**Battery rail transfer cart with a firebrick deck**

**Who and why**
- Small foundries and smelters move slag and hot castings along short indoor tracks. They have plain maintenance shops, and trailing cables burn.

**Load and duty**
- 10 t, set down centrally and spread over at least 1.2 x 1.5 m of unbroken firebrick.
- Loads to 600 C: 4 h in any 12 in air to 30 C, or 1 h in any 12 in air to 40 C. Charged empty.
- 48 V, to suit chargers already on site; 1.6 kW traction.
- 4 h of rolling per charge, fully loaded, on level track.
- 15 to 25 m/min. Stops within 0.3 m fully loaded, also when power fails.

**Track and size**
- 762 mm gauge, 15 kg/m rail. Nothing but the wheels lower than 20 mm above the rail head in travel.
- At most 2.4 m long and 1.5 m wide; deck top at most 600 mm above the rail head.
- Empty mass at most 2.2 t. Lifted by crane, and shipped standing on a flat floor with its wheels clear.

**Use and service**
- The operator walks alongside. Emergency stops on the cart and in the operator's hand.
- Battery reached from beside the cart with hand tools, leaving the deck in place.
- Dust and scale everywhere. Battery ventilation to EN 62485-3.

**Business**
- 60 carts a year.
- Factory cost at most EUR 15,000; special tooling at most EUR 8,000 in all.
- We are a maker of industrial handling equipment with machining, fabrication, finishing and fitting shops. Moulders, forges, foundries, extruders, rubber firms, platers, toolmakers and electrical wholesalers supply us.

**Design reasoning**

**What the narrow gauge leaves**

With a cart of about 1.9 t, the loaded weight is 11.9 t, or 117 kN: 29 kN a wheel when the load is central. On this gauge the wheels' middles stand 800 mm apart, and I set the axles 1,200 apart. The deck is 1,350 x 1,900.

The battery is the largest thing to place. Eight blocks in a tray take 632 x 1,150. Behind the deck, the tray's 632, a 270 deep cabinet and the 1,500 of clear brick already add up to 2,402, before any rim or wall. Stacked on the battery, the cabinet would stand about 180 above the bricks, in full view of the hot load. So the battery goes under the deck, between the axles. The controls go into a hood on one end, away from the space under the hot deck, and the cart becomes 2,170 long.

**Keeping 600 C away from lead and gel**

A lining of 120 mm of firebrick alone gives 0.12 / 1.1 = 0.11 m2 K/W. With 10 W/m2 K leaving the underside, the soaked steel deck would reach 30 + 570 x 0.1 / 0.21, about 300 C. I keep the height but use 55 of brick on 65 of calcium silicate board: 0.055 / 1.1 + 0.065 / 0.11 = 0.64, and the deck falls to about 107 C. The board crushes at 6 MPa; 10 t on 1.2 x 1.5 m is 0.05. Ceramic fibre paper, 3 thick, parts the bricks from the steel rim, which would otherwise lead heat round the board.

Below the deck hang a bare galvanised shield and, over the blocks, a bright aluminium lid, with air between. I estimate 48 to 49 C in the warmest block at the rating, against a limit of 50. That is thin and must be measured.

**A battery that comes out sideways**

Gel lead-acid blocks, 6 V and 160 Ah, cost less than lithium, and their weight does no harm here. Upright, with posts and tray floor, they need 271 mm. Between the tray's underside at 58 and the box beams at 260 there are 202, so they lie on their sides, 180 high, with the posts facing outward.

A tray on two bought telescopic slides moves out 1,300, which brings the last blocks 37 past the deck's edge for a straight lift. The slides carry 600 kg a pair; 345 kg move. Against tipping, (1,900 - 365) x 385 stands against 345 x 870 from the tray and 20 x 265 from the slides' middle beams, a factor of 1.9 on the empty cart. Shims behind the moving rails take up the welding tolerance of the frame.

Gas rises through slots in lid and shield, leaves by notches right under the deck, then by a 6 mm gap over each side cover: about 100 cm2 in all. The standard asks 28 x 0.05 x 24 cells x 1.6 A = 54 cm2, if the charger finishes at 1.6 A.

**Pull, pace and stopping**

Rolling at an assumed 0.015 takes 1.75 kN. A 1.6 kW motor gives 10.2 N m at 1,500 rpm. Through a 54.9 : 1 reducer at about 90 percent that is 500 N m, or 4.0 kN at the 250 mm treads, at 21 m/min. The peak of 1,200 N m gives 9.6 kN for starting; the reducer is rated for 1,200 and each coupling for 1,300.

Two geared wheel motors would save the couplings but double the motors, brakes and controllers. One bought reducer with a double output shaft drives both front wheels through gear couplings, which forgive a frame that is a little out of line.

A spring-applied brake of 16 N m on the motor gives 16 x 54.9 / 0.125 = 7.0 kN. From 0.36 m/s the loaded cart needs about 0.11 m, plus 0.02 while the brake closes. The motor's inertia adds a little.

**Wheels that need no setting**

Each wheel sits on its own 42CrMo4 shaft between two 22210 bearings, 75.5 either side of its middle. At 14.6 kN each, bending is 1.10 kN m, or 46 MPa on the keyed 65 seat. Bearing life is (104 / 14.6)^(10/3), some 690 million turns on the radial load alone. The wheel floats 0.5 each way between its covers, so the wheels need no shims.

Wheels are sand-cast in alloy steel, then turned, hardened and ground. Housings are sand-cast in ductile iron. At 240 and 480 a year, patterns should pay for themselves, but whether they fit the tooling budget has still to be quoted; forging dies would cost far more. Shafts and covers are turned.

**A frame cut from plate**

A cast or pressed frame is out at 60 a year. I weld laser-cut S235 plate: two box beams, three cross beams, bearers and ribs under a 12 mm deck. If half the loaded weight, 58 kN, lay wholly between the axles, a box beam would see 58 x 1.2 / 8 = 8.7 kN m. With 150 mm of deck plate its section modulus is about 165 cm3, so 53 MPa. The middle cross beam carries a strip 360 wide: 19.6 N/mm over 910 gives 2.0 kN m and 64 MPa.

Welding pulls the frame about, so the bearing pads and reducer seats, sawn from bar, are milled afterwards in one set-up and dowelled. Side covers, tray, hood, control box and door are laser-cut and folded. Conduits, legs and sockets are sawn tube, and the tray's handle is bent rod. Rubber liners and the foam gasket are laser-cut.

Four S355 lugs sit in brick-free corner pockets. I let two carry the whole cart at 45 degrees: 9.3 kN up and 9.3 sideways at an eye 88 high. Their roots then see an estimated 130 MPa. Four pinned legs have two settings: travel and shipping. A third, for parking, would leave the soles 5 above the rail head whenever an operator forgot them, against the 20 asked for, and the empty cart stands safely without it, even with the tray out.

**Controls beside a furnace load**

The control box stands on steel spacers inside the hood, with 12 mm microporous panels against the hood's roof and back. A 24 V filter fan blows through it, wired ahead of the key. I estimate 50 to 54 C inside, against 55 allowed.

Motor controller, contactors, fuse and isolator share one plate; PLC, radio receiver, converter and safety relay clip on a rail above. Door button, a station at the right rear and the radio handset each open both channels of the safety relay, which drops the contactors and the brake. Magnetic switches bar travel past the track's ends.

Battery and motor leads are 16 mm2, charging leads 10. Under the deck they are sheathed in silicone, and the battery's run in steel conduit with rubber bushes on its ends.

**Building and opening it**

The frame is welded upside down, turned for rim and lugs, milled and painted. The heat shield, drive and wheelsets follow from below, then tray and slides, blocks, side covers, legs and cabinet. Paper, board and bricks go in last. For battery work, four screws free the left cover, the plug is pulled, two M8 bolts come out, and the tray is drawn by its handle.

**Check against the brief**

- **Load and deck:** 10 t is met on the workings above for an even, central load. Unbroken brick measures about 1,320 x 1,690: met. Small feet need a spreader plate. A load set too far back takes grip from the braked front wheels, and one with its middle outside the wheels tips the cart. A base of 1.2 x 1.5 that lies wholly on the brick is at most 60 and 95 off the middle: well inside the wheels, and with 58 - 98 x 0.095 / 1.2 = 50 kN left on the front pair. To show the crane driver where the load belongs, a notch 30 wide and 20 deep in the middle of each rim bares the white paper behind it. The manual asks for marks to match on any spreader plate.
- **Heat:** both duties to be tested, with thermocouples at the blocks and in the control box. The isolator must stay on under a hot load, or the fan stops. Safe touch is missed: the hood's roof will be too hot, and so will the deck's edge and rims, which may pass 100 C beside the walking operator. Spaced guards must cover edge and rims, within the 75 a side that the width limit leaves, keep the rims' notches in sight and the battery's air gaps open, and lift off for battery work. A heat screen must stand between load and hood, and the roof and the screen's side toward it be measured for safe touch. Its height has to be worked out from the load's, which the buyer must name: from the hood's far edge it is 270 to the screen and 375 to the load, so a load 1,000 higher than the roof needs 1,000 x 270 / 375 = 720 of screen above it. Its skins and its fixing, clear of the slings, follow from that.
- **Supply:** 48 V and 1.6 kW, met. Four hours of rolling draw about 19 A with controls, 77 of 160 Ah: met on the assumed resistance, to be tested. At the motor's full 40 A it would fall short of 4 h.
- **Speed and stop:** 21 m/min, met. Stopping in about 0.13 m, also when power fails, since springs close the brake, is met by calculation, to be tested on greasy rail with the load 95 too far back.
- **Track:** made for 762 gauge and 15 kg/m rail. With the legs raised, the end plates clear the rail head by 25 and the soles by 65: met. Let down for shipping, the soles hang 35 below it. So the cart is shipped with its battery plug pulled, and a tag on the plug, not in the model yet, says that the legs go up first; the same is done for any later move. On rails that stand proud of the floor, nothing else bars a run with a leg down. That stays open: switches that prove all four legs raised, wired into the stop circuit, have to be worked out.
- **Size:** 2,170 x 1,350, deck top 510 above the rail: met.
- **Mass and handling:** 1.9 t estimated, to be weighed. For the crane lift, the lugs' 130 MPa lies well below the 355 at which S355 yields, but their welds and the deck plate under them must be worked out before anyone lifts the cart. On its legs the cart stands with the flanges 14 clear of the floor, after the play at the bolts: met.
- **Stops:** met on cart and handset, but missed at hand height: the door's button sits only 200 above the rail and the side station 245, because the cart is low, and the left side has none. Each side needs a further button at hand height, on a post beside the hood, and the heat screen must be wide and high enough to keep the load's glare off it. The posts' height and fixing have to be worked out with the screen, and so has a way in for their cords, as all fourteen glands of the control box are taken.
- **Battery access:** met. **Ventilation:** met by calculation, to be confirmed with the site's charger. **Dust:** seals, gasket and filters are provided; to be tested.
- **Cost and tooling:** not costed, so neither limit is shown to be met; quotes for parts and patterns, and our own shops' work, must be summed before release. Plate work, lead-acid blocks, one drive and bought units serve the cost; simple casting patterns serve the tooling limit.

**Not yet fit to walk beside**

The model that follows still lacks the additions called for above, under heat, track and stops. All hold up its release, because each protects the operator. Together they must fit into the 0.3 t left below the mass limit, and into the costing.

design.py (build123d, millimetres) builds the pieces and their assembly, and ends with product, the parts list, where each made piece names the folder of its shop programs. Its other words: bodies: what moves as one, the first standing still; joins: how the copies of a body hold; joints: a tree, each at 0 in the pose drawn; after: joints that move first; holds_by: the pair that keeps a setting, or hand, or load; stops: copies that meet at the end of a range; couples: gears, screws, belts and cables; rolls: how it runs on the floor; cables: drawn only; order: each copy with the way it comes from, and how far; show: about six seconds of the product at work; comes_out: pulls right out; slack: loose by nature, but captive; along: threaded on before the wire is fixed; prop: only held or worked on; carries: the load of its use; yearly: how many are made in a year; spec: the ratings, loads, sizes and flows of such a product; drives: what moves each axis; tools: tool points with their payload; unit: two parts of one bought reducer or screw. Part 1 of 5:

FILE: design.py
"""Battery rail transfer cart with a firebrick deck: 1900 x 1350, 10 t, 762 mm gauge. x runs across the track, y along it, the cabinet at -y."""
import math
from collections import namedtuple

from build123d import *


# ---- Deck
DECK_W, DECK_L, DECK_T = 1350, 1900, 12
DECK_Z = 410  # top of the steel deck, above the flange tips
UNDER = DECK_Z - DECK_T
RIM_H, RIM_T, RIM_SET = 115, 6, 5  # the rim stands in from the deck's edge
RIM_X, RIM_Y = DECK_W / 2 - RIM_SET - RIM_T, DECK_L / 2 - RIM_SET - RIM_T  # its inner faces
MARK_W, MARK_H = 30, 20  # a notch in the middle of each rim shows where the load's middle belongs
DRAIN_D, DRAIN_X, DRAIN_UP = 12, 608, 14
POCKET_X, POCKET_Y, POCKET_T, POCKET_R = 531, 850, 6, 8  # brick side of the corner pockets' walls
LUG_W, LUG_H, LUG_T, LUG_EYE, LUG_R = 70, 113, 15, 22, 25  # for the pin of a 2 t shackle
LUG_X, LUG_Y, LUG_TURN = 572, 898, 22  # the lugs are turned toward the crane's hook, and leave 85 beside the eye for the pin
# Hot loads: 600 C at most, for 4 h in any 12 in air to 30 C, and for 1 h in any 12 in air to 40 C. The cart is charged empty.
BRICK_L, BRICK_W, BRICK_EDGE, JOINT, BUTT_JOINT = 230, 65, 2, 2, 1  # firebrick of ISO 5019-1, on edge; thin joints between the ends in a cross course
BRICK_H = 55  # each brick is sawn lengthwise into two
SPLIT_W, CLOSER_L = 32, 70
COURSES, ACROSS, SOLDIERS, ALONG = 24, 4, 16, 7  # cross courses, bricks in each, bricks of the far course, bricks of a side course
SIDE_COURSES, SIDE_PITCH, SOLDIER_PITCH, SPLIT_Y = (495.5, 562, 628.5), 235, 66, 688
BOARD_T, BOARD_EDGE = 65, 6  # load-bearing insulation under the bricks
PAPER_T, PAPER_W, PAPER_GAP = 3, 100, 1  # ceramic fibre paper parts the hot bricks from the steel of rim and pockets, and ends above their welds

# ---- Body
HEAVY, PLATE, LIGHT = 20, 12, 8  # plate thicknesses
END_Y = DECK_L / 2 - PLATE  # inner face of the end plates
END_Z, END_FLAT, CORNER_Z = 45, 860, 235
SLIT_X, SLIT_Z, SLIT_L, SLIT_W = -460, 245, 90, 14
EARTH_X, EARTH_Z = 470, 210
BAND_Z, BOX_SEAM = 335, 2  # lower edge of the bands, and their seams with the side boxes
BOX_L, BOX_Z, BOX_T, BOX_R, BOX_RETURN = 1150, 90, 6, 8, 60  # side boxes, the covers of the battery bay
BOX_GAP = 6  # under the deck's edge; 100 cm2 in all, where the battery bay's air leaves
BOX_SCREW_Y, BOX_SCREW_Z, BOX_TAP = 425, (135, 350), 17  # the covers' ribs and sunk screws
WALL_X, WALL_Z = 525, 100  # outer face and lower edge of the main beams' outer webs
OUTRIGGER_Y = 557
VENT_Y, VENT_L, VENT_H, VENT_R = (-250, -100, 100, 250), 80, 30, 10  # notches right under the deck, from the battery bay to the side boxes
WINDOW_GAP, WINDOW_R = 0.2, 10  # the battery tray's way through the outer webs; the tray beams are welded to its edges
GUSSET_Y, GUSSET_TIP_Z, GUSSET_ROOT_Z = 740, 290, 235
BEAM_Z, WEB_X, BEAM_LAND = 260, 455, 5  # underside of the box beams, inner face of their inner webs
WEB_Z = BEAM_Z + PLATE
DIAPHRAGM_Y, SNIPE = (-690, -510, 0, 510, 690), 15
CROSS_Y, TRAY_BEAM_W = 360, 890  # the two cross beams that carry the battery reach down between the box beams, and out under them
BAY_Y = CROSS_Y + PLATE / 2
BAY_L, BAY_MID = END_Y - BAY_Y, (END_Y + BAY_Y) / 2
RIB_X, RIB_H, AXLE_RIB_FLAT = 45, 95, 65
WAY_Y, WAY_Z, WAY_D = 810, 352, 24  # cable way through bearers and webs
CONDUIT_D, CONDUIT_T, CONDUIT_HOLE, CONDUIT_X, CONDUIT_Z = 25, 2, 25.3, 180, 350
CONDUIT_FRONT, POWER_END, SIGNAL_END = -790, -470, 690
BUSH_D, BUSH_BORE, BUSH_L, BUSH_LIP, BUSH_GRIP = 30, 20, 10, 3, 0.8  # rubber bushes on the conduits' ends
WAY_BUSH_BORE, WAY_BUSH_L = 18, 22  # rubber bushes in the cable ways
PAD_L, PAD_W = 240, 45
SEAT_X, SEAT_W, SEAT_L, SEAT_T = 68, 70, 270, 18  # the reducer's two seats

# ---- Legs
LEG_X, LEG_A, LEG_T, LEG_R = 585, 40, 4, 6
SOCKET_A, SOCKET_T, SOCKET_R, SOCKET_Z = 50, 4.5, 9, 225
LEG_Y = END_Y - SOCKET_A / 2
# The legs are stands for the empty cart, and are drawn raised, for travel: the soles clear a flush track by 65.
# In the lower setting, for shipping, they hold the wheels clear of the floor.
LEG_BOLT_Z, LEG_BOLT_L, WELD_NUT = 250, 65, (17, 8)  # one bolt through both walls, in a nut welded on the socket
LEG_DROP, LEG_SPARE = 100, 2  # down to the other setting, and up to the deck
LEG_HANG = 0.5  # the leg hangs on its bolt, by the play of its hole
LEG_TOP, LEG_HOLES = UNDER - LEG_SPARE, [LEG_BOLT_Z - LEG_HANG + step for step in (0, LEG_DROP)]
FOOT_A, FOOT_T, FOOT_Z, FOOT_HOLE, FOOT_PITCH = 100, 8, 85, 12, 70

# ---- Wheelsets, for 15 kg/m rail at the standard gauge of 762
GAUGE, RAIL_PLAY, WHEELBASE = 762, 5, 1200
TREAD_D, WHEEL_W, FLANGE_H, FLANGE_W, FLANGE_TIP, FLANGE_ROOT_R, TREAD_CHAMFER = 250, 88, 20, 20, 14, 5, 3
FLANGE_D = TREAD_D + 2 * FLANGE_H
AXLE_Y, AXLE_Z = WHEELBASE / 2, FLANGE_D / 2
WHEEL_X = GAUGE / 2 - RAIL_PLAY - FLANGE_W + WHEEL_W / 2
HUB_D, HUB_W, RIM_BORE, WHEEL_WEB, WHEEL_DRAFT, WHEEL_FILLET = 120, 76, 200, 50, 2, 8
SEAT_D, SEAT_PRESS = 65, 0.06
COLLAR_D, COLLAR_W = 76, 8
LAND_D, LAND_END = 60, 64  # the seals run here; from the wheel's middle
JOURNAL_D, JOURNAL_END, M6_FIT = 50, 87.5, 0.02  # seat of bearing 22210, m6
STUB_D, SHAFT_FILLET, LEAD_IN = 45, 1, 1
WHEEL_KEY, COUPLING_KEY = (18, 11, 56, 7, 4.4), (14, 9, 56, 5.5, 3.8)  # DIN 6885: width, height, length, depth in shaft, depth in hub
MOTOR_KEY, BRAKE_HUB_KEY, KEY_FIT = (8, 7, 40, 4, 3.3), (6, 6, 20, 3.5, 2.8), 0.03  # keyways of shafts are P9
HOUSING_OUT, HOUSING_W, HOUSING_R = 96, 46, 68  # its cover face from the wheel's middle
HOUSING_H, HOUSING_L, HOUSING_FOOT, HOUSING_FILLET, DRAFT = 70, 236, 20, 8, 1.5
HOUSING_BOLT, HOUSING_DOWEL, SPOT_D, SPOT_DEEP = 98, 45, 32, 3
BORE_D, BORE_DEEP = 90, 34  # H7 seat of bearing 22210, in which its outer ring may slide
SEAL_D, SEAL_DEEP, SEAL_W, LIP_D = 80, 43, 8, 70  # H8 seat of the seal 60 x 80 x 8
NIPPLE_SPOT, NIPPLE_TAP = 14, 9
PAD_Z = AXLE_Z + HOUSING_H
PAD_T = BEAM_Z - PAD_Z
BEARER_X = WHEEL_X - HOUSING_OUT + HOUSING_W / 2
COVER_D, COVER_T, COVER_PCD, COVER_SCREWS, COVER_TAP = 132, 9, 112, 4, 18
COVER_RECESS, COVER_FLOOR, SPIGOT_PLAY = 78, 1.5, 0.06
END_FLOAT = 0.5  # between each cover and its bearing: a wheel floats between its two covers, and nothing is set
COVER_SEAL_D, COVER_LIP_D, COVER_LIP = 62, 48, 2.5  # H8 seat of the seal 45 x 62 x 8
DOWEL_D, DOWEL_L, DOWEL_OUT, DOWEL_HOLE, DOWEL_PLAY, DOWEL_FIT = 10, 30, 12, 15, 0.05, 0.012
DEEP_DOWEL_HOLE, SHORT_DOWEL_HOLE = DOWEL_L - DOWEL_OUT + 1, DOWEL_OUT + 1  # blind, so that no dowel can walk out

# ---- Drive
STAGES = ((2.5, 63, 17), (2, 63, 17), (1.5, 64, 16))  # from the axle to the motor: module, teeth of the wheel, teeth of the pinion
CENTRES = [sum(m * (a + b) / 2 for m, a, b in STAGES[:k]) for k in range(4)]
RATIO = math.prod(a / b for _, a, b in STAGES)
GEAR_SPANS, GEAR_GAP = ((-47, -2), (8, 43), (-40, -10)), 0.25
CASE_W, CASE_WALL, CASE_R, CASE_NOSE_R, CASE_BOSS_D, CASE_BOSS_H = 130, 13, 99, 71, 110, 12
LAY_D, LAY_BEARING_D, LAY_BEARING_W, RUN_PLAY, INPUT_HUB_D, INPUT_END_D = 25, 47, 10, 0.06, 38, 20
CASE_FOOT_T, CASE_FOOT_W, CASE_FOOT_L, CASE_FOOT_MID = 22, 200, 250, 10
CASE_BOLT_X, CASE_BOLT_Y = 84, 105
SEAT_Z = UNDER - RIB_H - SEAT_T
MOTOR_X, MOTOR_Y = 85, -AXLE_Y - CENTRES[3]
MOTOR_FLANGE, MOTOR_FLANGE_T, MOTOR_BOLTS, MOTOR_SPIGOT_D, MOTOR_SPIGOT_H = 170, 14, 140, 130, 3.5
MOTOR_D, MOTOR_L, MOTOR_SHAFT_D, MOTOR_SHAFT_L, MOTOR_JOURNAL_D, BRAKE_SHAFT_D, BRAKE_SHAFT_L = 156, 255, 24, 50, 25, 20, 36
ARMATURE_D, ARMATURE_FROM, ARMATURE_TO, AIR_GAP, MOTOR_ROOM_D, SHIELD_T = 92, 50, 160, 0.8, 132, 22
COMMUTATOR_D, COMMUTATOR_FROM, COMMUTATOR_TO = 62, 185, 220
TERMINAL_BOX, TERMINAL_BOX_AT, MOTOR_ENTRY_UP, MOTOR_ENTRIES, MOTOR_ENTRY_L, BRAKE_TAP = (50, 84, 100), (99, 0, 80), 100, (60, 100), 12, 16
COUPLING_X, COUPLING_D, COUPLING_T, COUPLING_PCD, COUPLING_BOLTS = 195, 140, 12, 120, 6
SLEEVE_D, SLEEVE_L, CROWN_D, COUPLING_HUB_D, COUPLING_HUB_L, COUPLING_GAP = 94, 55, 80, 66, 70, 3
COUPLING_KEY_AT, MOTOR_KEY_AT, OUTPUT_D = 40, -27, 50  # keys from the flanges' joint and from the motor's face
SET_SCREW_AT, SET_SCREW_L = 63, 8  # an M8 set screw on its key holds each coupling hub along the shaft; from the flanges' joint
STUB_END = WHEEL_X - COUPLING_X - COUPLING_GAP
MOTOR_RPM, RATED_NM, PEAK_NM, PAYLOAD_KG = 1500, 500, 1200, 10000

# ---- Battery: two rows of blocks lie on their sides, back to back, in a tray that pulls out to the left on two telescopic slides
BLOCK_W, BLOCK_L, BLOCK_H, BLOCK_PITCH, BLOCK_R, ROW, ROW_GAP = 180, 260, 250, 275, 6, 4, 15
POST_Y, POST_D, POST_H, CAP_D, CAP_H, CAP_PITCH = 100, 16, 16, 26, 4, 55
BOOT_D, BOOT_H, BOOT_ROOF, BOOT_GRIP, BOOT_SLEEVE, CABLE_UP = 22, 19, 2, 0.4, (13, 22), 12  # a rubber boot on each post, and the height of its cable
SLIDE_L, SLIDE_H, SLIDE_W, SLIDE_Z = 1300, 80, 36, 210  # they extend by their whole length, which brings the last blocks out past the deck
SLIDE_RAIL, SLIDE_WEB, SLIDE_GAP, SLIDE_BALL, SLIDE_BALL_AT = (55, 14), 6, 0.5, 8, 8  # section of the two rails, web of the beam between them, rows of balls
SLIDE_STOP, SLIDE_PITCH, SLIDE_BOLTS = (8, 4, 18), 250, 6  # stop pins: diameter, length, distance from the middle; tapped holes M10
SLIDE_HOLE = 12  # in the tray beams: the coarse series of ISO 273, for the long row
SHIM_L, SHIM_T = 800, 2  # a strip behind each moving rail; 0 to 4 thick, in steps of 0.5, to suit the welded frame
TRAY_W, TRAY_L, TRAY_TOP, TRAY_T, TRAY_R = 2 * (CROSS_Y - PLATE / 2 - SLIDE_W - SHIM_T), 1150, 250, 5, 5
TRAY_WALL = 110  # the far wall is low, for air
TAB_W, TAB_L, TAB_SCREW = 50, 35, 23  # the lid's tabs stand over the valves, where no post passes when a block is lifted
PORT_D, LINER_T, LINER_LAP, LINER_EDGE, LINER_HOLE = 44, 3, 4, 14, 30  # ports for a socket on each post, and the rubber that lines the walls
FRONT_W, FRONT_TOP, TRAY_BOLT_Y, TRAY_BOLT_Z = TRAY_W - 4, 300, 280, 282  # the tray's front, which is bolted to the left web
HANDLE_D, HANDLE_W, HANDLE_OUT, HANDLE_R, HANDLE_Z = 12, 140, 55, 20, 230
BATTERY_PLUG_AT, BATTERY_FUSE_AT, BATTERY_FUSE = (-60, 118), (110, 108), (80, 34, 30)  # y and z on the tray's front
BATTERY_POLES_X = -31  # from the middle of the connector
PACK_LEAD_Y = 272  # plus and minus leave the tray at opposite ends of its front
LEAD_Y, LEAD_Z = -392, (195, 235)  # the plug's leads pass the left web here
LOCATOR_PLAY, LOCATOR_EDGE = 2.5, 2  # round each block, whose case is moulded to within 2, and to the tray's bends
LID_T, LID_W, LID_SLOT, LID_SLOTS = 2, 620, (90, 20), 8  # bright sheet against the heat of the deck
STRIP_L, STRIP_W, STRIP_T, STRIP_SQUEEZE, STRIP_Y = 1080, 15, 10, 3, 230  # soft foam under the lid
TRAY_H = TRAY_T + BLOCK_W + STRIP_T - STRIP_SQUEEZE
TRAY_X, TRAY_Z, TRAY_FRONT_X = TRAY_L / 2 - WALL_X, TRAY_TOP - TRAY_H, -WALL_X - LIGHT
PACK_X, BLOCK_Z = TRAY_X - (TRAY_R + TRAY_T) / 2, TRAY_Z + TRAY_T
BLOCK_X = [PACK_X + (k - (ROW - 1) / 2) * BLOCK_PITCH for k in range(ROW)]
ROW_Y, POST_Z = ROW_GAP / 2 + BLOCK_H, BLOCK_Z + BLOCK_W / 2  # the faces that carry the posts

# ---- Heat shield: a bright sheet under the cross beam, between the deck and the tray, with air on both sides
SHIELD_L, SHIELD_W, SHIELD_SHEET, SHIELD_R = 860, 690, 2, 5
SHIELD_VENTS, SHIELD_VENT_PITCH, SHIELD_VENT_Y = 6, 135, 80  # a row of slots on each side of the cross beam, aside from those of the lid
SHIELD_SCREW_X, SHIELD_HOLE, SHIELD_TAP = 260, 7, 12  # M6, in holes of the coarse series of ISO 273
SHIELD_LUG_W, SHIELD_LUG_L, SHIELD_LUG_OUT = 30, 60, 45  # lugs on the tray beams; their screws lie inboard of the slides
TENON_X, TENON_L, TENON_H, TENON_LEAD, TENON_PLAY = 370, 30, 6, 2, 0.3  # two tenons of the cross beam locate it

# ---- Cabinet
HOOD_W, HOOD_H, HOOD_DEEP, HOOD_Z, HOOD_T, HOOD_R = 600, 460, 270, 55, 4, 4
HOOD_Y, HOOD_WALL = -DECK_L / 2, -HOOD_W / 2 + HOOD_T
HOOD_HOLE_D, HOOD_HOLE_Y, HOOD_HOLE_Z = 20, -1085, 100
INSULATION_T, INSULATION_W, INSULATION_H = 12, HOOD_W - 2 * (HOOD_T + HOOD_R), HOOD_H - 2 * (HOOD_T + HOOD_R)  # between the box and the hood's hot roof and back
SPACER_D, SPACER_BORE, SPACER_HOLE = 20, 10.5, 20.5  # steel spacers carry the box through the insulation
CAB_W, CAB_H, CAB_DEEP, CAB_Z, SHEET, SHEET_R, SEAM = 510, 430, 178, 282, 2, 2, 0.2  # control box; CAB_Z is its middle
HOOD_BACK = HOOD_Y - HOOD_T
CAB_Y = HOOD_BACK - INSULATION_T
FILTERS, FILTER_HOLE = ((1, 187), (-1, 260)), 124.4  # side and z: a fan blows in through the box's right wall, and the air leaves through the left one
CAB_BOLTS = ((-225, 372), (225, 372), (-170, 95), (170, 95))  # x and z
GLAND_Z, GLAND_X, GLAND_HOLE, GLAND_SLOT = 310, (-152, -116, -80, 72, 108, 144, 180, 216), 20.2, 36  # for M20 glands
FRAME_T, OPENING_W, OPENING_Z, OPENING_TOP = 2, 470, 85, 430
FRAME_Y = CAB_Y - CAB_DEEP - FRAME_T
HINGE_RAIL_T, HINGE_X, HINGE_Z, DOOR_GAP = 6, 160, 468, 1
DOOR_W, DOOR_H, DOOR_LIP = 518, 404, 14
DOOR_Y, DOOR_TOP = FRAME_Y - HINGE_RAIL_T, HINGE_Z - DOOR_GAP
GASKET_T, GASKET_W, GASKET_SET = 6, 10, 2  # soft foam, squeezed to 4
PROP_X, PROP_Z, PROP_PIN_Y, PROP_OPEN = 200, 340, -1108, 110  # the prop stands on a pin in the box and holds the door at this angle
PROP_W, PROP_T, PROP_END, PROP_PRONG, PROP_PLAY = 12, 8, 20, 8, 0.4
PROP_BLOCK, PROP_OFF = (30, 30, 12), 20  # tapped blocks of pivot and pin, and the hole's height above their edge
SHOULDER_D, SHOULDER_HEAD, SHOULDER_K, SHOULDER_THREAD, SHOULDER_NECK, PIVOT_L, PIN_L = 8, 13, 5.5, 11, 2.6, 10, 40  # shoulder screws M6 of ISO 7379
HINGE_L, HINGE_W, HINGE_T, HINGE_K, HINGE_PIN, HINGE_PX, HINGE_PY = 44, 40, 4, 12, 6, 26, 26
CLINCH_HOLE = 5.4  # for M4
COLUMN_X, METER_Z, KEY_Z, STOP_Z, RESET_Z, LAMP_Z = -180, 345, 278, 220, 160, 105
PANEL_HOLE, NOTCH_W, NOTCH_TO = 22.3, 3.2, 13  # panel hole of IEC 60947-5-1
METER_HOLE, METER_BEZEL, METER_RIM, METER_FACE, METER_DEEP = 52, 58, 6, 46, 42
LOCK_Z, LOCK_D, LOCK_FLAT, LOCK_L, LOCK_PLUG, LOCK_CAM, LOCK_CAM_W, LOCK_WING = 118, 19, 16, 14, 12, 44, 20, 64
LOCK_ROSE, LOCK_ROSE_H, LOCK_NUT_H, LOCK_SQUARE, LOCK_CAM_T, LOCK_RAMP = 26, 3, 4, 8, 5, (7, 3.5)  # nut and cam
BEACON_AT, BUZZER_AT, ANTENNA_AT, CHARGE_AT = (-1190, 467), (-1196, 412), (-1148, 335), (-1168, 142)  # y and z on the hood's left wall
LENS_THREAD, LENS_NECK = 42, 6
BEACON_D, BEACON_H, BEACON_FOOT, BEACON_EARS, BUZZER_D, BUZZER_H, BUZZER_EARS, EAR_T = 52, 32, 10, ((0, -32), (0, 32)), 22, 24, ((-16, 0), (16, 0)), 6
ANTENNA_D, ANTENNA_L, ANTENNA_OUT, ANTENNA_EARS = 14, 130, 20, ((-16, -12), (-16, 12))
CHARGE_L, CHARGE_W, CHARGE_T, CHARGE_EARS, CHARGE_POLES = 85, 50, 22, ((-15, 0), (15, 0)), 20
POLE_POCKET, POLE_GRIP, CHARGE_CAP_L = (15, 14, 20), 0.04, 8
ENTRY_Y, ENTRY_HOLE, ENTRY_PITCH, ANTENNA_ENTRY_Z = -1075, 12.2, 30, 350  # for M12 glands in the box's left wall
ENTRY_Z = (BEACON_AT[1], BUZZER_AT[1], ANTENNA_ENTRY_Z, CHARGE_AT[1] + ENTRY_PITCH, CHARGE_AT[1], CHARGE_AT[1] - ENTRY_PITCH)

# ---- Electrical equipment
MOUNT_W, MOUNT_H, MOUNT_T, MOUNT_Z, MOUNT_EDGE = 464, 196, 4, 187, 14
STANDOFF_D, STANDOFF_L = 8.7, 14  # self-clinching, M6
ISOLATOR_AT, FUSE_AT, CONTROLLER_AT, RELAYS_AT = (-178, 210), (-148, 122), (125, 188), (-52, 228)  # x and z
CONTACTORS_AT = ((-52, 122), (8, 122))  # two in series: the line's and the controller's
ISOLATOR_EARS, FUSE_EARS, CONTACTOR_EARS, CONTROLLER_EARS = ((-42, 0), (42, 0)), ((-52, 0), (52, 0)), ((0, -24), (0, 24)), ((-75, -57), (75, -57), (-75, 57), (75, 57))
LOW_POST, HIGH_POST, ISOLATOR_H = 45, 66, 55  # heights of the power studs, and under the isolator's knob
ISOLATOR_POSTS, FUSE_POSTS, CONTACTOR_POSTS = ((-22, 46), (-22, -46)), ((-30, 0), (30, 0)), ((-16, 0), (16, 0))
CONTROLLER_POSTS, CONTROLLER_PLUG = ((-30, -38), (-60, 0), (-45, 34), (-10, 34)), (45, 25, 66)  # B+, B-, M+, M-
CONTACTOR_COIL, CONTACTOR_MIRROR = (-19, 22, 22), (19, 22, 22)  # plugs of the coil and of the mirror contact
RELAY_W, RELAY_H, RELAY_T, RELAY_EDGE = 120, 90, 1.6, 5
RELAY_PLUGS = {"supply": (-38, 35), "safety": (-14, 33), "ready": (8, 35), "commands": (32, 35),
               "contactors": (-38, -34), "brake": (-8, -35), "front alarm": (20, -35), "rear alarm": (38, -35)}
DIN_Z, DIN_L, DIN_STUD_X, DIN_W, DIN_H, DIN_TROUGH, DIN_T, DIN_BARB, DIN_STEP = 382, 420, 186, 35, 7.5, 27, 1, 0.5, 14  # top-hat rail TS 35 of IEC 60715
CHARGE_BREAKER_X, RECEIVER_X, BREAKER_X, CONVERTER_X, PLC_X, SAFETY_X, TERMINALS_X = -191, -135, -79, -32, 42, 102, 163
RECEIVER, PLC, CONVERTER, BREAKER, SAFETY, TERMINALS = (90, 90, 50), (72, 90, 55), (72, 90, 55), (18, 90, 68), (45, 90, 75), (72, 50, 42)  # wide, high, deep
STATION_Y, STATION_Z, STATION_SET = 655, 265, 3  # the rear stop's head stands this far inside the cart's side, with 50 clear all round
BRACKET_W, BRACKET_T, BRACKET_R = 80, 4, 4  # its bracket
LIMIT_AT, LIMIT_EARS, LIMIT_SWITCH = (-235, 72), ((-45, 0), (45, 0)), (70, 50, 30)  # x and z, behind the front plate
HANDSET_AT, HANDSET = (130, -1100), (160, 60, 30)  # x and y on the box's floor, where it is kept
HANDSET_KEY, HANDSET_MAGNET = (16, 24, 3), (25, 4)  # diameter, pitch and height of its keys; the disc in its back
ALARM_EARS, ALARM_D, ALARM_H, ALARM_HORN = 116, 80, 70, 25
ALARM_Z, ALARM_TAP, ALARM_DRILL = 150, 8, 10.5  # the rear sounder sits low behind the rear plate, away from the hot deck, on blind threads
CLIP_W, CLIP_H, CLIP_T, CLIP_AT, WIRE_PITCH = 42, 16, 2, ((2, 360), (-88, 372), (-88, 250)), 6  # clips of the door's wires
POWER_D, CHARGE_D, CORD_D, WIRE_D, BEND = 9, 7, 7, 4, 3.5  # single cores of 16 and 10 mm2, sheathed cord, signal wire; bend radius in diameters

# ---- Standard fasteners
CLEAR = {4: 4.5, 6: 6.6, 8: 9, 10: 11, 12: 13.5, 16: 17.5}  # clearance holes of ISO 273
WASHERS = {8: (8.4, 16, 1.6), 10: (10.5, 20, 2), 12: (13, 24, 2.5), 16: (17, 30, 3)}  # ISO 7089
PAN_HEADS = {3: (5.6, 2.4), 4: (8, 3.1), 6: (12, 4.6)}  # ISO 7045
SUNK_HEADS = {4: (8.96, 2.5, 1.7), 6: (13.44, 4, 2.5)}  # ISO 10642: head, key, depth of the socket
LOCK_NUTS = {8: 9.2}  # height of ISO 7040
HEXAGONS = {6: (10, 4, 5.2), 8: (13, 5.3, 6.8), 10: (16, 6.4, 8.4), 12: (18, 7.5, 10.8), 16: (24, 10, 14.8)}  # across flats, bolt head, nut
Gland = namedtuple("Gland", "d thread spanner height hexagon neck seal cable nut_spanner nut")  # cable glands of EN 62444
M20_GLAND, M12_GLAND = Gland(20, 9, 25, 27, 6.5, 21.2, 17.2, 13, 26, 6), Gland(12, 8, 15, 21, 5, 12.4, 9.8, 7, 18, 5)
GLAND_PITCH, GLAND_RING = 1.5, 1
PITCH = {3: 0.5, 4: 0.7, 6: 1, 8: 1.25, 10: 1.5, 12: 1.75, 16: 2}

# ---- Spherical roller bearing 22210, as sold
BEARING_BORE = 50  # bore
BEARING_OD = 90  # outside diameter
BEARING_B = 23  # width
BEARING_R = 1.1  # corner radius
BEARING_GROOVE = (5.5, 1)  # grease groove round the outer ring, wide and deep
BEARING_SPHERE = 41  # radius of the outer raceway
BEARING_RACE = (30, 31.6)  # radius of the inner ring, at its faces and in its middle
BEARING_ROLLER = (10.4, 9.8, 9)  # a roller's diameter in its middle and at its ends, and its length
BEARING_N = 16  # rollers in each row
BEARING_ANGLE = 8.5  # contact angle
BEARING_PLAY = 0.04  # between rollers and outer ring

# ---- Grease nipple, as sold
NIPPLE_D = 6  # thread, major diameter
NIPPLE_DEEP = 5.5  # length of the thread
NIPPLE_AF = 7  # hexagon, across flats
NIPPLE_BODY = 3  # height of the hexagon
NIPPLE_ANGLE = 0  # the head's lean from the thread's axis
NIPPLE_Z = 3  # height at which the head's axis leaves the thread's
NIPPLE_OUT = 0  # along the head's axis to its foot
NIPPLE_HEAD = 6.5  # diameter of the head's bead, which the coupler grips

# ---- Spring-applied brake, as sold
BRAKE_OD = 128  # coil body's diameter
BRAKE_L = 57.4  # length from the mounting face
BRAKE_PCD = 112  # circle of the three mounting screws
BRAKE_HOLE = 6.4  # hole for a mounting screw
BRAKE_SLEEVE = 10  # diameter of the spacer sleeves round the screws
BRAKE_FLANGE = 9  # thickness of the steel flange on z = 0; 0 if the disc rubs on the machine's own face
BRAKE_DISC = 9  # friction disc's thickness
BRAKE_PLATE = 7  # armature plate's thickness
BRAKE_GAP = 0.2  # air gap when braked
BRAKE_BORE = 20  # hub's bore, H7
BRAKE_KEY = 6  # keyway's width
BRAKE_KH = 2.8  # keyway's depth in the hub
BRAKE_HUB = 34  # hub's outer diameter
BRAKE_HL = 20  # hub's length
BRAKE_WIRE = 1.8  # lead's outer diameter
BRAKE_RELEASE = 48  # two M6 screws at this radius draw the armature plate off, for towing
BRAKE_RELEASE_L, BRAKE_SLACK = 38, 1  # their length, and the gap under their heads in service
BRAKE_BAND = (3, 30, 1.5, 0.3)  # rubber band over the air gap: from, to, thickness, stretch
RELEASE_HOLE = 14  # in the right web, for the key

# ---- Emergency stop button, as sold
STOP_D = 22  # threaded body in the hole
STOP_COLLAR = 29.5  # collar diameter
STOP_COLLAR_H = 11  # collar height
STOP_HEAD = 40  # mushroom head diameter
STOP_HEAD_H = 19  # head height
STOP_RISE = 39  # head's top above the panel, without a key
STOP_TRAVEL = 5  # travel to the latch
STOP_KEY_D = 0  # lock barrel in the head, 0 for twist release
STOP_PANEL = SHEET  # panel thickness that it is drawn for
STOP_MAX_PANEL = 5  # thickest panel
STOP_NUT = 29  # fixing ring diameter
STOP_NUT_H = 6  # fixing ring height
STOP_DEEP = 47  # depth behind the panel's front, without solder tabs
STOP_BLOCK_W = 10  # width of one contact block
STOP_BLOCK_L = 38  # length of the contact blocks
STOP_BLOCKS = 2  # contact blocks side by side
STOP_SCREW = 5.5  # head of a terminal screw, turned from behind (0: solder tabs)
STOP_TERM_W = 0  # solder tab's width (0: screw terminals)
STOP_TERM_T = 0  # solder tab's thickness
STOP_TERM_L = 0  # solder tab's length

# ---- Emergency stop station, as sold
STATION_A = 68  # box, square
STATION_H = 53  # box height, without the button
STATION_BASE_H = 27  # height of the grey base
STATION_WALL = 2.5  # wall thickness
STATION_FIX_X = 40  # fixing holes apart, across
STATION_FIX_Y = 54  # fixing holes apart, top to bottom
STATION_FIX = 4.5  # fixing hole
STATION_ENTRY = 20  # threaded cable entry at the top
STATION_COLLAR = 29.5  # collar diameter
STATION_COLLAR_H = 11  # collar height
STATION_HEAD = 40  # mushroom head diameter
STATION_HEAD_H = 19  # head height
STATION_RISE = 39  # head's top above the lid
STATION_TRAVEL = 5  # travel to the latch
STATION_GUARD = 0  # guard ring height, 0 for none

# ---- Key switch, as sold
KEY_SWITCH_BEZEL = 30  # bezel diameter
KEY_SWITCH_RIM = 9  # bezel height above the panel
KEY_SWITCH_FACE = 19  # diameter of the turning part in the bezel
KEY_SWITCH_TALL = 42  # highest point above the panel
KEY_SWITCH_DRAWN = 45
KEY_SWITCH_PANEL = SHEET  # panel thickness that the nut is drawn for
KEY_SWITCH_BLOCKS = 1  # contact blocks, side by side
KEY_SWITCH_DEPTH = 45  # depth behind the panel's front, without wires

# ---- Reset button, as sold
RESET_BEZEL = 29.5  # bezel diameter
RESET_BEZEL_H = 11  # bezel height
RESET_THREAD = 22  # barrel thread, major diameter
RESET_BUTTON = 22.5  # button diameter
RESET_RAISE = 0  # button's top above the bezel
RESET_TRAVEL = 4  # button travel
RESET_PANEL = SHEET  # panel thickness for which the nut is drawn
RESET_BLOCKS = [-10]  # x of each contact block's middle
RESET_BLOCK_L = 40  # contact block length, along y
RESET_DEPTH = 52  # depth behind the panel's front

# ---- Fault lamp, as sold
LAMP_D = 22  # body's thread
LAMP_HEAD = 29  # collar diameter
LAMP_FRONT = 12  # height in front of the panel
LAMP_DEPTH = 42  # depth behind the panel's front face
LAMP_SEAL = [28]  # outside diameter of the rubber ring under the collar, 1 mm thick, on sealed sizes
LAMP_NUT = 29  # nut diameter
LAMP_NUTH = 5  # nut thickness
LAMP_PANEL = SHEET  # panel thickness that the nut is drawn for
LAMP_SCREW = 6.5  # terminal screw's head

# ---- Board pillar, as sold
PILLAR_M = 3  # both threads, major diameter
PILLAR_PITCH = 0.5  # thread pitch
PILLAR_L = 10  # length of the hexagon, the height that it gives
PILLAR_STUD = 6  # stud length
PILLAR_AF = 5.5  # width across flats
PILLAR_DEPTH = 6  # female thread depth

# ---- Filter fan and outlet filter, as sold
FILTER_W = 148.5  # grille, width and height
FILTER_COLLAR = 123  # square collar in the cut-out
FILTER_FRONT = 16  # height over the wall
FILTER_BACK = 18  # depth behind the wall's outer face
FILTER_WALL = 2  # wall thickness
FILTER_MOUTH = 116  # square opening in the back, in which the fan latches
FILTER_LOUVRE = (105, 6, 12, 8)  # slots: length, width, pitch, number
FILTER_CATCH = (20, 1.5, 0.7, 3)  # catches: width, thickness, barb, lead-in
FAN_S = 120  # side of the fan's square frame
FAN_T = 25  # depth of the frame
FAN_BORE = 112  # air duct's inner diameter
FAN_HUB = 42  # motor's diameter
FAN_GUARD = (2, 7)  # bars of the finger guard: thickness, pitch

# ---- Sizes that follow from those above
BEARING_AT = HOUSING_OUT - LAND_END - BEARING_B / 2  # its middle and the grease way, from the housing's cover face
SPIGOT_H = BEARING_AT - BEARING_B / 2 - END_FLOAT
BRAKE_KEY_AT = MOTOR_L + BRAKE_FLANGE + BRAKE_HL / 2
HINGE_Y = DOOR_Y - HINGE_K / 2
ROOF_OUT, ROOF_UP = HINGE_Y - HOOD_Y + HOOD_DEEP, HOOD_Z + HOOD_H - HOOD_T - HINGE_Z  # from the hinge to the roof's edge, which stops the door
DOOR_OPEN = math.floor(900 + 10 * math.degrees(math.atan2(ROOF_UP, ROOF_OUT) + math.asin(HINGE_K / 2 / math.hypot(ROOF_UP, ROOF_OUT)))) / 10
PROP_Y = DOOR_Y + SHEET + PROP_OFF
PROP_L = round((Vector(0, PROP_Y - HINGE_Y, PROP_Z - HINGE_Z).rotate(Axis.X, -PROP_OPEN) - Vector(0, PROP_PIN_Y - HINGE_Y, PROP_Z - HINGE_Z)).length)
MOUNT_Y = CAB_Y - STANDOFF_L - MOUNT_T  # front of the mounting plate
DIN_Y = CAB_Y - STANDOFF_L - DIN_H  # front of the top-hat rail
MOUNT_STUDS = [(sx * (MOUNT_W / 2 - MOUNT_EDGE), MOUNT_Z + sz * (MOUNT_H / 2 - MOUNT_EDGE)) for sz in (-1, 1) for sx in (-1, 1)]
CAB_STUDS = MOUNT_STUDS + [(-DIN_STUD_X, DIN_Z), (DIN_STUD_X, DIN_Z)]
MOUNT_UNITS = [(ISOLATOR_AT, ISOLATOR_EARS), (FUSE_AT, FUSE_EARS), *[(at, CONTACTOR_EARS) for at in CONTACTORS_AT], (CONTROLLER_AT, CONTROLLER_EARS)]
MOUNT_SCREWS = [(x + u, z + v) for (x, z), ears in MOUNT_UNITS for u, v in ears]
RELAY_HOLES = [(sx * (RELAY_W / 2 - RELAY_EDGE), sy * (RELAY_H / 2 - RELAY_EDGE)) for sy in (-1, 1) for sx in (-1, 1)]
PILLARS = [(RELAYS_AT[0] + u, RELAYS_AT[1] + v) for u, v in RELAY_HOLES]
HINGE_SCREW_X = [s * HINGE_X + t * HINGE_PY / 2 for s in (-1, 1) for t in (-1, 1)]
HOOD_SCREWS = [(y + u, z + v) for (y, z), ears in ((BEACON_AT, BEACON_EARS), (BUZZER_AT, BUZZER_EARS), (ANTENNA_AT, ANTENNA_EARS), (CHARGE_AT, CHARGE_EARS)) for u, v in ears]
TRAY_SCREWS = [(y + u, z + v) for (y, z), ears in ((BATTERY_PLUG_AT, CHARGE_EARS), (BATTERY_FUSE_AT, FUSE_EARS)) for u, v in ears]
TRAY_BOLTS = [(-TRAY_BOLT_Y, TRAY_BOLT_Z), (TRAY_BOLT_Y, TRAY_BOLT_Z)]
LID_SCREWS = [(s * (TRAY_W / 2 - TAB_SCREW), x - TRAY_X) for s in (-1, 1) for x in BLOCK_X]
SLIDE_X = [(k - (SLIDE_BOLTS - 1) / 2) * SLIDE_PITCH for k in range(SLIDE_BOLTS)]
WALL_BOLTS = [(x - TRAY_X, SLIDE_Z - TRAY_Z) for x in SLIDE_X[1:-1]]  # along the tray, and above its underside
# From and to, along the tray. A port shows one post, or the two that a link joins, so no tool can bridge a voltage
PORTS = [(a - TRAY_X, b - TRAY_X) for a, b in zip([BLOCK_X[0] - POST_Y] + [x + POST_Y for x in BLOCK_X], [x - POST_Y for x in BLOCK_X] + [BLOCK_X[-1] + POST_Y])]
SHIELD_LUGS = [(sx * SHIELD_SCREW_X, sy * (CROSS_Y - PLATE / 2 - SHIELD_LUG_OUT)) for sy in (-1, 1) for sx in (-1, 1)]
SHIELD_TAPS = [(-SHIELD_SCREW_X, 0), (SHIELD_SCREW_X, 0)]  # in the cross beam's lower edge
SHIELD_SCREWS = SHIELD_LUGS + SHIELD_TAPS
BOX_H = UNDER - BOX_GAP - BOX_Z
BOX_SCREWS = [(s * BOX_SCREW_Y, z - BOX_Z - BOX_H / 2) for s in (-1, 1) for z in BOX_SCREW_Z]
LIMIT_SCREWS = [(LIMIT_AT[0] + u, LIMIT_AT[1] + v) for u, v in LIMIT_EARS]
STATION_X = DECK_W / 2 - STATION_SET - STATION_RISE - STATION_H  # the bracket's face
STATION_CORD_X = STATION_X + STATION_BASE_H / 2
STATION_SCREWS = [(s * STATION_FIX_X / 2, t * STATION_FIX_Y / 2) for s in (-1, 1) for t in (-1, 1)]
ALARM_SCREWS = [(CONDUIT_X + s * ALARM_EARS / 2, ALARM_Z) for s in (-1, 1)]
BAND_L = END_Y - BOX_L / 2 - BOX_SEAM
COVER_HOLES = [(COVER_PCD / 2 * math.cos(a), COVER_PCD / 2 * math.sin(a)) for a in (math.radians(45 + 360 * k / COVER_SCREWS) for k in range(COVER_SCREWS))]
COUPLING_HOLES = [(COUPLING_PCD / 2 * math.cos(a), COUPLING_PCD / 2 * math.sin(a)) for a in (math.radians(30 + 360 * k / COUPLING_BOLTS) for k in range(COUPLING_BOLTS))]
MOTOR_HOLES = [(s * MOTOR_BOLTS / 2, t * MOTOR_BOLTS / 2) for s in (-1, 1) for t in (-1, 1)]
BRAKE_HOLES = [(BRAKE_PCD / 2 * math.cos(math.radians(a)), BRAKE_PCD / 2 * math.sin(math.radians(a))) for a in (60, 180, 300)]
SEAT_BOLTS = [(s * CASE_BOLT_X, t * CASE_BOLT_Y) for s in (-1, 1) for t in (-1, 1)]
SEAT_DOWELS = [(-CASE_BOLT_X, 0), (CASE_BOLT_X, 0)]
UP, DOWN = (Align.CENTER, Align.CENTER, Align.MIN), (Align.CENTER, Align.CENTER, Align.MAX)
HANG, STAND = (Align.CENTER, Align.MAX), (Align.CENTER, Align.MIN)


def channel(width, height, t, r):
    """Section of a sheet bent to a U that stands on y = 0: outside sizes, thickness, inner radius."""
    with BuildSketch(mode=Mode.PRIVATE) as section:
        RectangleRounded(width, 2 * height, r + t, align=STAND)
        with Locations((0, t)):
            RectangleRounded(width - 2 * t, 2 * height, r, align=STAND, mode=Mode.SUBTRACT)
        Rectangle(width, height, align=STAND, mode=Mode.INTERSECT)
    return section.sketch


def holes(d, places):
    """Round holes, for a sketch to subtract."""
    with BuildSketch(mode=Mode.PRIVATE) as rounds:
        with Locations(*places):
            Circle(d / 2)
    return rounds.sketch


def gland_slots():
    """Room for the cable glands, in x and height above the floor."""
    with BuildSketch(mode=Mode.PRIVATE) as slots:
        for row in ([x for x in GLAND_X if x < 0], [x for x in GLAND_X if x > 0]):
            with Locations(((row[0] + row[-1]) / 2, GLAND_Z)):
                SlotCenterToCenter(row[-1] - row[0], GLAND_SLOT)
    return slots.sketch


# ==== Frame. Upright plates are drawn about their middle plane, with y as the height above the floor.
def make_deck_plate():
    with BuildPart() as plate:
        Box(DECK_W, DECK_L, DECK_T, align=UP)
    return plate.part


def end_plate():
    with BuildPart() as plate:
        with BuildSketch():
            half = [(END_FLAT / 2, END_Z), (DECK_W / 2, CORNER_Z), (DECK_W / 2, UNDER)]
            Polygon(*half, *[(-x, z) for x, z in half[::-1]], align=None)
        extrude(amount=PLATE / 2, both=True)
    return plate.part


def make_rear_plate():
    with BuildPart() as plate:
        add(end_plate())
        with Locations(*[(x, z, PLATE / 2) for x, z in ALARM_SCREWS]):
            Hole(6 / 2, ALARM_TAP)  # tapped M6 from inside, for the rear sounder
    return plate.part


def make_front_plate():
    with BuildPart() as plate:
        add(end_plate())
        with BuildSketch():
            add(gland_slots())
            add(holes(10, CAB_BOLTS))  # tapped M10 for the cabinet
            add(holes(6, [(EARTH_X, EARTH_Z)]))  # tapped M6 for the bonding screw
            add(holes(6, LIMIT_SCREWS))  # tapped M6 for the limit switch
            with Locations((SLIT_X, SLIT_Z)):
                SlotOverall(SLIT_L, SLIT_W, rotation=90)
        extrude(amount=PLATE, both=True, mode=Mode.SUBTRACT)
    return plate.part


def web(low):
    with BuildPart() as plate:
        with BuildSketch():
            with Locations((0, low)):
                Rectangle(2 * END_Y, UNDER - low, align=STAND)
            add(holes(WAY_D, [(-WAY_Y, WAY_Z), (WAY_Y, WAY_Z)]), mode=Mode.SUBTRACT)
            with Locations(*[(y, UNDER) for y in VENT_Y]):
                RectangleRounded(VENT_L, 2 * VENT_H, VENT_R, mode=Mode.SUBTRACT)
        extrude(amount=LIGHT / 2, both=True)
    return plate.part


def make_inner_web():
    return web(WEB_Z)


def outer_web():
    with BuildPart() as plate:
        add(web(WALL_Z))
        with BuildSketch():
            with Locations((0, BEAM_Z)):
                RectangleRounded(2 * (BAY_Y + WINDOW_GAP), BEAM_Z, WINDOW_R, align=HANG)
        extrude(amount=LIGHT, both=True, mode=Mode.SUBTRACT)
    return plate.part


def make_left_web():
    with BuildPart() as plate:
        add(outer_web())
        with BuildSketch():
            add(holes(WAY_D, [(LEAD_Y, z) for z in LEAD_Z]))
            add(holes(8, TRAY_BOLTS))  # tapped M8 for the tray's front
        extrude(amount=LIGHT, both=True, mode=Mode.SUBTRACT)
    return plate.part


def make_right_web():
    with BuildPart() as plate:
        add(outer_web())
        with BuildSketch():
            add(holes(RELEASE_HOLE, [(MOTOR_Y + s * BRAKE_RELEASE, AXLE_Z) for s in (-1, 1)]))
        extrude(amount=LIGHT, both=True, mode=Mode.SUBTRACT)
    return plate.part


def make_beam_flange():
    with BuildPart() as plate:
        Box(WALL_X - LIGHT - WEB_X + BEAM_LAND, 2 * END_Y, PLATE, align=(Align.MIN, Align.CENTER, Align.MIN))
    return plate.part

def make_diaphragm():
    with BuildPart() as plate:
        with BuildSketch() as outline:
            Rectangle(WALL_X - WEB_X - 2 * LIGHT, UNDER - WEB_Z)
            chamfer(outline.vertices(), SNIPE)  # clear of the long seams
        extrude(amount=LIGHT / 2, both=True)
    return plate.part


def cross_plate():
    with BuildPart() as plate:
        with BuildSketch() as outline:
            with Locations((0, WEB_Z)):
                Rectangle(2 * WEB_X, UNDER - WEB_Z, align=STAND)
            chamfer(outline.vertices().group_by(Axis.Y)[-1], SNIPE)
            add(holes(CONDUIT_HOLE, [(CONDUIT_X, CONDUIT_Z)]), mode=Mode.SUBTRACT)
        extrude(amount=PLATE / 2, both=True)
    return plate.part


def make_cross_beam():
    with BuildPart() as plate:
        add(cross_plate())
        with BuildSketch() as tenons:
            with Locations((-TENON_X, WEB_Z), (TENON_X, WEB_Z)):
                Rectangle(TENON_L, TENON_H, align=HANG)
            chamfer(tenons.vertices().group_by(Axis.Y)[0], TENON_LEAD)
        extrude(amount=PLATE / 2, both=True)
        with BuildSketch(Plane.XZ.offset(-WEB_Z)):
            add(holes(6, SHIELD_TAPS))  # tapped M6 for the heat shield
        extrude(amount=-SHIELD_TAP, mode=Mode.SUBTRACT)
    return plate.part


def make_tray_beam():
    with BuildPart() as plate:
        add(cross_plate())
        with BuildSketch():
            with Locations((0, WEB_Z)):
                Rectangle(TRAY_BEAM_W, WEB_Z - SLIDE_Z, align=HANG)
            with Locations((0, SLIDE_Z)):
                RectangleRounded(SLIDE_L, SLIDE_H, WINDOW_R)  # backs its slide from end to end
            add(holes(SLIDE_HOLE, [(x, SLIDE_Z) for x in SLIDE_X]), mode=Mode.SUBTRACT)
        extrude(amount=PLATE / 2, both=True)
    return plate.part


def make_shield_lug():
    with BuildPart() as lug:  # drawn about its hole; the end at +y is welded to a tray beam
        with Locations((0, SHIELD_LUG_OUT)):
            Box(SHIELD_LUG_W, SHIELD_LUG_L, LIGHT, align=(Align.CENTER, Align.MAX, Align.MIN))
        Hole(6 / 2)  # tapped M6
    return lug.part


def make_heat_shield():
    with BuildPart() as shield:
        with BuildSketch():
            RectangleRounded(SHIELD_L, SHIELD_W, SHIELD_R)
            with GridLocations(SHIELD_VENT_PITCH, 2 * SHIELD_VENT_Y, SHIELD_VENTS, 2):  # air and the battery's gas rise here, and round the edges
                SlotOverall(*LID_SLOT, mode=Mode.SUBTRACT)
            with GridLocations(2 * TENON_X, 0, 2, 1):
                Rectangle(TENON_L + 2 * TENON_PLAY, PLATE + 2 * TENON_PLAY, mode=Mode.SUBTRACT)
            add(holes(SHIELD_HOLE, SHIELD_SCREWS), mode=Mode.SUBTRACT)
        extrude(amount=SHIELD_SHEET)
    return shield.part


def make_bearer():
    with BuildPart() as plate:
        with BuildSketch() as outline:
            with Locations((0, BEAM_Z)):
                Rectangle(BAY_L, UNDER - BEAM_Z, align=STAND)
            chamfer(outline.vertices().group_by(Axis.Y)[-1], SNIPE)
            add(holes(WAY_D, [(s * (WAY_Y - BAY_MID), WAY_Z) for s in (-1, 1)]), mode=Mode.SUBTRACT)
        extrude(amount=HEAVY / 2, both=True)
    return plate.part


def make_deck_rib():
    with BuildPart() as plate:
        with BuildSketch() as outline:
            with Locations((0, UNDER)):
                Rectangle(BAY_L, RIB_H, align=HANG)
            chamfer(outline.vertices().group_by(Axis.Y)[-1], SNIPE)
        extrude(amount=PLATE / 2, both=True)
    return plate.part


def make_axle_rib():
    x0, x1 = RIB_X + PLATE / 2, BEARER_X - HEAVY / 2
    with BuildPart() as plate:
        with BuildSketch() as outline:
            Polygon((x0, UNDER), (x0, UNDER - RIB_H), (x0 + AXLE_RIB_FLAT, UNDER - RIB_H), (x1, WEB_Z), (x1, UNDER), align=None)
            chamfer(outline.vertices().group_by(Axis.Y)[-1], SNIPE)
            add(holes(CONDUIT_HOLE, [(CONDUIT_X, CONDUIT_Z)]), mode=Mode.SUBTRACT)
        extrude(amount=LIGHT / 2, both=True)
    return plate.part


def outrigger(t):
    with BuildPart() as plate:
        with BuildSketch() as outline:
            with Locations((WALL_X, WALL_Z)):
                Rectangle(DECK_W / 2 - BOX_T - WALL_X, UNDER - WALL_Z, align=Align.MIN)
            chamfer(outline.vertices().group_by(Axis.Y)[-1], SNIPE)
        extrude(amount=t / 2, both=True)
    return plate.part


def make_outrigger():
    return outrigger(LIGHT)


def make_cover_rib():
    with BuildPart() as plate:
        add(outrigger(PLATE))
        with BuildSketch(Plane.YZ.offset(DECK_W / 2 - BOX_T)):
            add(holes(6, [(z, 0) for z in BOX_SCREW_Z]))  # tapped M6
        extrude(amount=-BOX_TAP, mode=Mode.SUBTRACT)
    return plate.part


def make_gusset():
    tip = DECK_W / 2 - LIGHT
    with BuildPart() as plate:
        with BuildSketch() as outline:
            Polygon((WALL_X, UNDER), (WALL_X, GUSSET_ROOT_Z), (tip, GUSSET_TIP_Z), (tip, UNDER), align=None)
            chamfer(outline.vertices().group_by(Axis.Y)[-1], SNIPE)
            add(holes(WAY_D, [(STATION_CORD_X, WAY_Z)]), mode=Mode.SUBTRACT)  # cable way behind the band
        extrude(amount=LIGHT / 2, both=True)
    return plate.part


def make_station_bracket():
    with BuildPart() as bracket:  # drawn on its face; it ends with the station's box, so that a spanner turns the gland
        with BuildSketch(Plane.XZ):
            add(channel(BRACKET_W, STATION_X - WALL_X, BRACKET_T, BRACKET_R))
        extrude(amount=STATION_A / 2, both=True)
        with Locations(*STATION_SCREWS):
            Hole(4 / 2)  # tapped M4
    return bracket.part


def make_side_band():
    with BuildPart() as plate:
        Box(BAND_L, UNDER - BAND_Z, LIGHT)
    return plate.part


def make_side_box():
    with BuildPart() as box:
        with BuildSketch(Plane.XZ):
            add(channel(BOX_L, BOX_RETURN, BOX_T, BOX_R))
        extrude(amount=BOX_H / 2, both=True)
        with Locations(*[Location((x, y, 0), (180, 0, 0)) for x, y in BOX_SCREWS]):
            CounterSinkHole(CLEAR[6] / 2, SUNK_HEADS[6][0] / 2, counter_sink_angle=90)
    return box.part


def centre_mark(top):
    """The notch in a rim's upper edge."""
    with BuildSketch(mode=Mode.PRIVATE) as notch:
        Polygon((0, top - MARK_H), (MARK_W / 2, top), (-MARK_W / 2, top), align=None)
    return notch.sketch


def make_side_rim():
    with BuildPart() as plate:
        with BuildSketch():
            Rectangle(2 * RIM_Y, RIM_H)
            add(centre_mark(RIM_H / 2), mode=Mode.SUBTRACT)
        extrude(amount=RIM_T / 2, both=True)
    return plate.part


def make_end_rim():
    with BuildPart() as plate:
        with BuildSketch():
            Rectangle(2 * (RIM_X + RIM_T), RIM_H, align=STAND)
            add(holes(DRAIN_D, [(-DRAIN_X, DRAIN_UP), (DRAIN_X, DRAIN_UP)]), mode=Mode.SUBTRACT)  # the corner pockets drain here
            add(centre_mark(RIM_H), mode=Mode.SUBTRACT)
        extrude(amount=RIM_T / 2, both=True)
    return plate.part


def make_pocket_wall():
    with BuildPart() as wall:
        with BuildSketch(Plane.XZ):
            with Locations((RIM_X - POCKET_X, 0)):
                add(channel(2 * (RIM_X - POCKET_X), RIM_Y - POCKET_Y, POCKET_T, POCKET_R))
            Rectangle(RIM_X - POCKET_X, RIM_Y - POCKET_Y, align=Align.MIN, mode=Mode.INTERSECT)
        extrude(amount=RIM_H / 2, both=True)
    return wall.part


def make_lifting_lug():
    eye = LUG_H - LUG_R
    slant = math.atan2(LUG_W / 2, eye) - math.asin(LUG_R / math.hypot(LUG_W / 2, eye))
    x, y = LUG_R * math.cos(slant), eye + LUG_R * math.sin(slant)
    with BuildPart() as lug:
        with BuildSketch():
            with BuildLine():
                Polyline((-x, y), (-LUG_W / 2, 0), (LUG_W / 2, 0), (x, y))
                ThreePointArc((x, y), (0, LUG_H), (-x, y))
            make_face()
            add(holes(LUG_EYE, [(0, eye)]), mode=Mode.SUBTRACT)
        extrude(amount=LUG_T / 2, both=True)
    return lug.part


def make_bearing_pad():
    with BuildPart() as pad:  # z = 0 is the face that is milled after welding
        Box(PAD_L, PAD_W, PAD_T, align=DOWN)
        with GridLocations(2 * HOUSING_BOLT, 0, 2, 1):
            Hole(16 / 2)  # tapped M16
        with GridLocations(2 * HOUSING_DOWEL, 0, 2, 1):
            Hole(DOWEL_D / 2, DEEP_DOWEL_HOLE)
    return pad.part


def make_reducer_seat():
    with BuildPart() as seat:  # z = 0 is the face that is milled after welding
        Box(SEAT_L, SEAT_W, SEAT_T, align=DOWN)
        with Locations((0, CASE_BOLT_X - SEAT_X)):
            Hole(DOWEL_D / 2, SHORT_DOWEL_HOLE)
            with GridLocations(2 * CASE_BOLT_Y, 0, 2, 1):
                Hole(12 / 2)  # tapped M12
    return seat.part


def conduit(length):
    with BuildPart() as tube:
        with BuildSketch():
            Circle(CONDUIT_D / 2)
            Circle(CONDUIT_D / 2 - CONDUIT_T, mode=Mode.SUBTRACT)
        extrude(amount=length)
    return tube.part


def make_power_conduit():
    return conduit(POWER_END - CONDUIT_FRONT)


def make_signal_conduit():
    return conduit(SIGNAL_END - CONDUIT_FRONT)


def square_tube(a, t, r, low, high, bolts):
    """Upright tube from low to high above the floor, cross-drilled for an M10 bolt at the heights in bolts."""
    with BuildPart() as tube:
        with BuildSketch(Plane.XY.offset(low)):
            RectangleRounded(a, a, r)
            RectangleRounded(a - 2 * t, a - 2 * t, r - t, mode=Mode.SUBTRACT)
        extrude(amount=high - low)
        with BuildSketch(Plane.YZ):
            add(holes(CLEAR[10], [(0, z) for z in bolts]))
        extrude(amount=a, both=True, mode=Mode.SUBTRACT)
    return tube.part


def make_leg_socket():
    return square_tube(SOCKET_A, SOCKET_T, SOCKET_R, SOCKET_Z, UNDER, [LEG_BOLT_Z])


def make_leg():
    return square_tube(LEG_A, LEG_T, LEG_R, FOOT_Z + FOOT_T, LEG_TOP, LEG_HOLES)


def make_foot():
    with BuildPart() as foot:
        with BuildSketch():
            RectangleRounded(FOOT_A, FOOT_A, 4)
            with GridLocations(FOOT_PITCH, FOOT_PITCH, 2, 2):
                Circle(FOOT_HOLE / 2, mode=Mode.SUBTRACT)
            Circle(FOOT_HOLE / 2, mode=Mode.SUBTRACT)  # drains the leg
        extrude(amount=FOOT_T)
    return foot.part


# ==== Wheelsets. z is the axis and points outboard; keys lie at +x.
def wheel_dish(side):
    """Corners of the hollow between hub and rim on one side, as radius and z."""
    web, hub, rim = side * WHEEL_WEB / 2, side * HUB_W / 2, side * WHEEL_W / 2
    return [(HUB_D / 2, hub), (HUB_D / 2 + WHEEL_DRAFT, web), (RIM_BORE / 2 - WHEEL_DRAFT, web), (RIM_BORE / 2, rim)]


def make_wheel():
    back, face = -WHEEL_W / 2, WHEEL_W / 2
    key_w, _, _, _, key_deep = WHEEL_KEY
    with BuildPart() as wheel:
        with BuildSketch(Plane.XZ) as section:
            Polygon((SEAT_D / 2, -HUB_W / 2), *wheel_dish(-1), (FLANGE_D / 2, back), (FLANGE_D / 2, back + FLANGE_TIP), (TREAD_D / 2, back + FLANGE_W), (TREAD_D / 2, face),
                    *wheel_dish(1)[::-1], (SEAT_D / 2, HUB_W / 2), align=None)
            fillet(section.vertices().filter_by(lambda v: abs(abs(v.Y) - WHEEL_WEB / 2) < 0.01), WHEEL_FILLET)
            fillet(section.vertices().sort_by_distance((TREAD_D / 2, back + FLANGE_W, 0))[0], FLANGE_ROOT_R)
            chamfer(section.vertices().sort_by_distance((TREAD_D / 2, face, 0))[0], TREAD_CHAMFER)
            chamfer(section.vertices().group_by(Axis.X)[0], LEAD_IN)
        revolve(axis=Axis.Z)
        Box(SEAT_D / 2 + key_deep, key_w, WHEEL_W, align=(Align.MIN, Align.CENTER, Align.CENTER), mode=Mode.SUBTRACT)
    return wheel.part


def shaft_steps(driven):
    """Diameter and z of the far end of each step, going from the collar to the outboard end, and to the inboard end."""
    outboard = [(SEAT_D + SEAT_PRESS, HUB_W / 2 - LEAD_IN), (LAND_D, LAND_END), (JOURNAL_D + M6_FIT, JOURNAL_END)]
    inboard = [(LAND_D, -LAND_END), (JOURNAL_D + M6_FIT, -JOURNAL_END)] + [(STUB_D + M6_FIT, -STUB_END)] * driven
    return outboard, inboard


def keyway(d, key):
    """The closed keyway of a shaft about z, at +x, with its middle at z = 0."""
    with BuildPart(mode=Mode.PRIVATE) as slot:
        with BuildSketch(Plane.YZ.offset(d / 2 - key[3])):
            SlotOverall(key[2], key[0] - KEY_FIT, rotation=90)
        extrude(amount=key[1])
    return slot.part
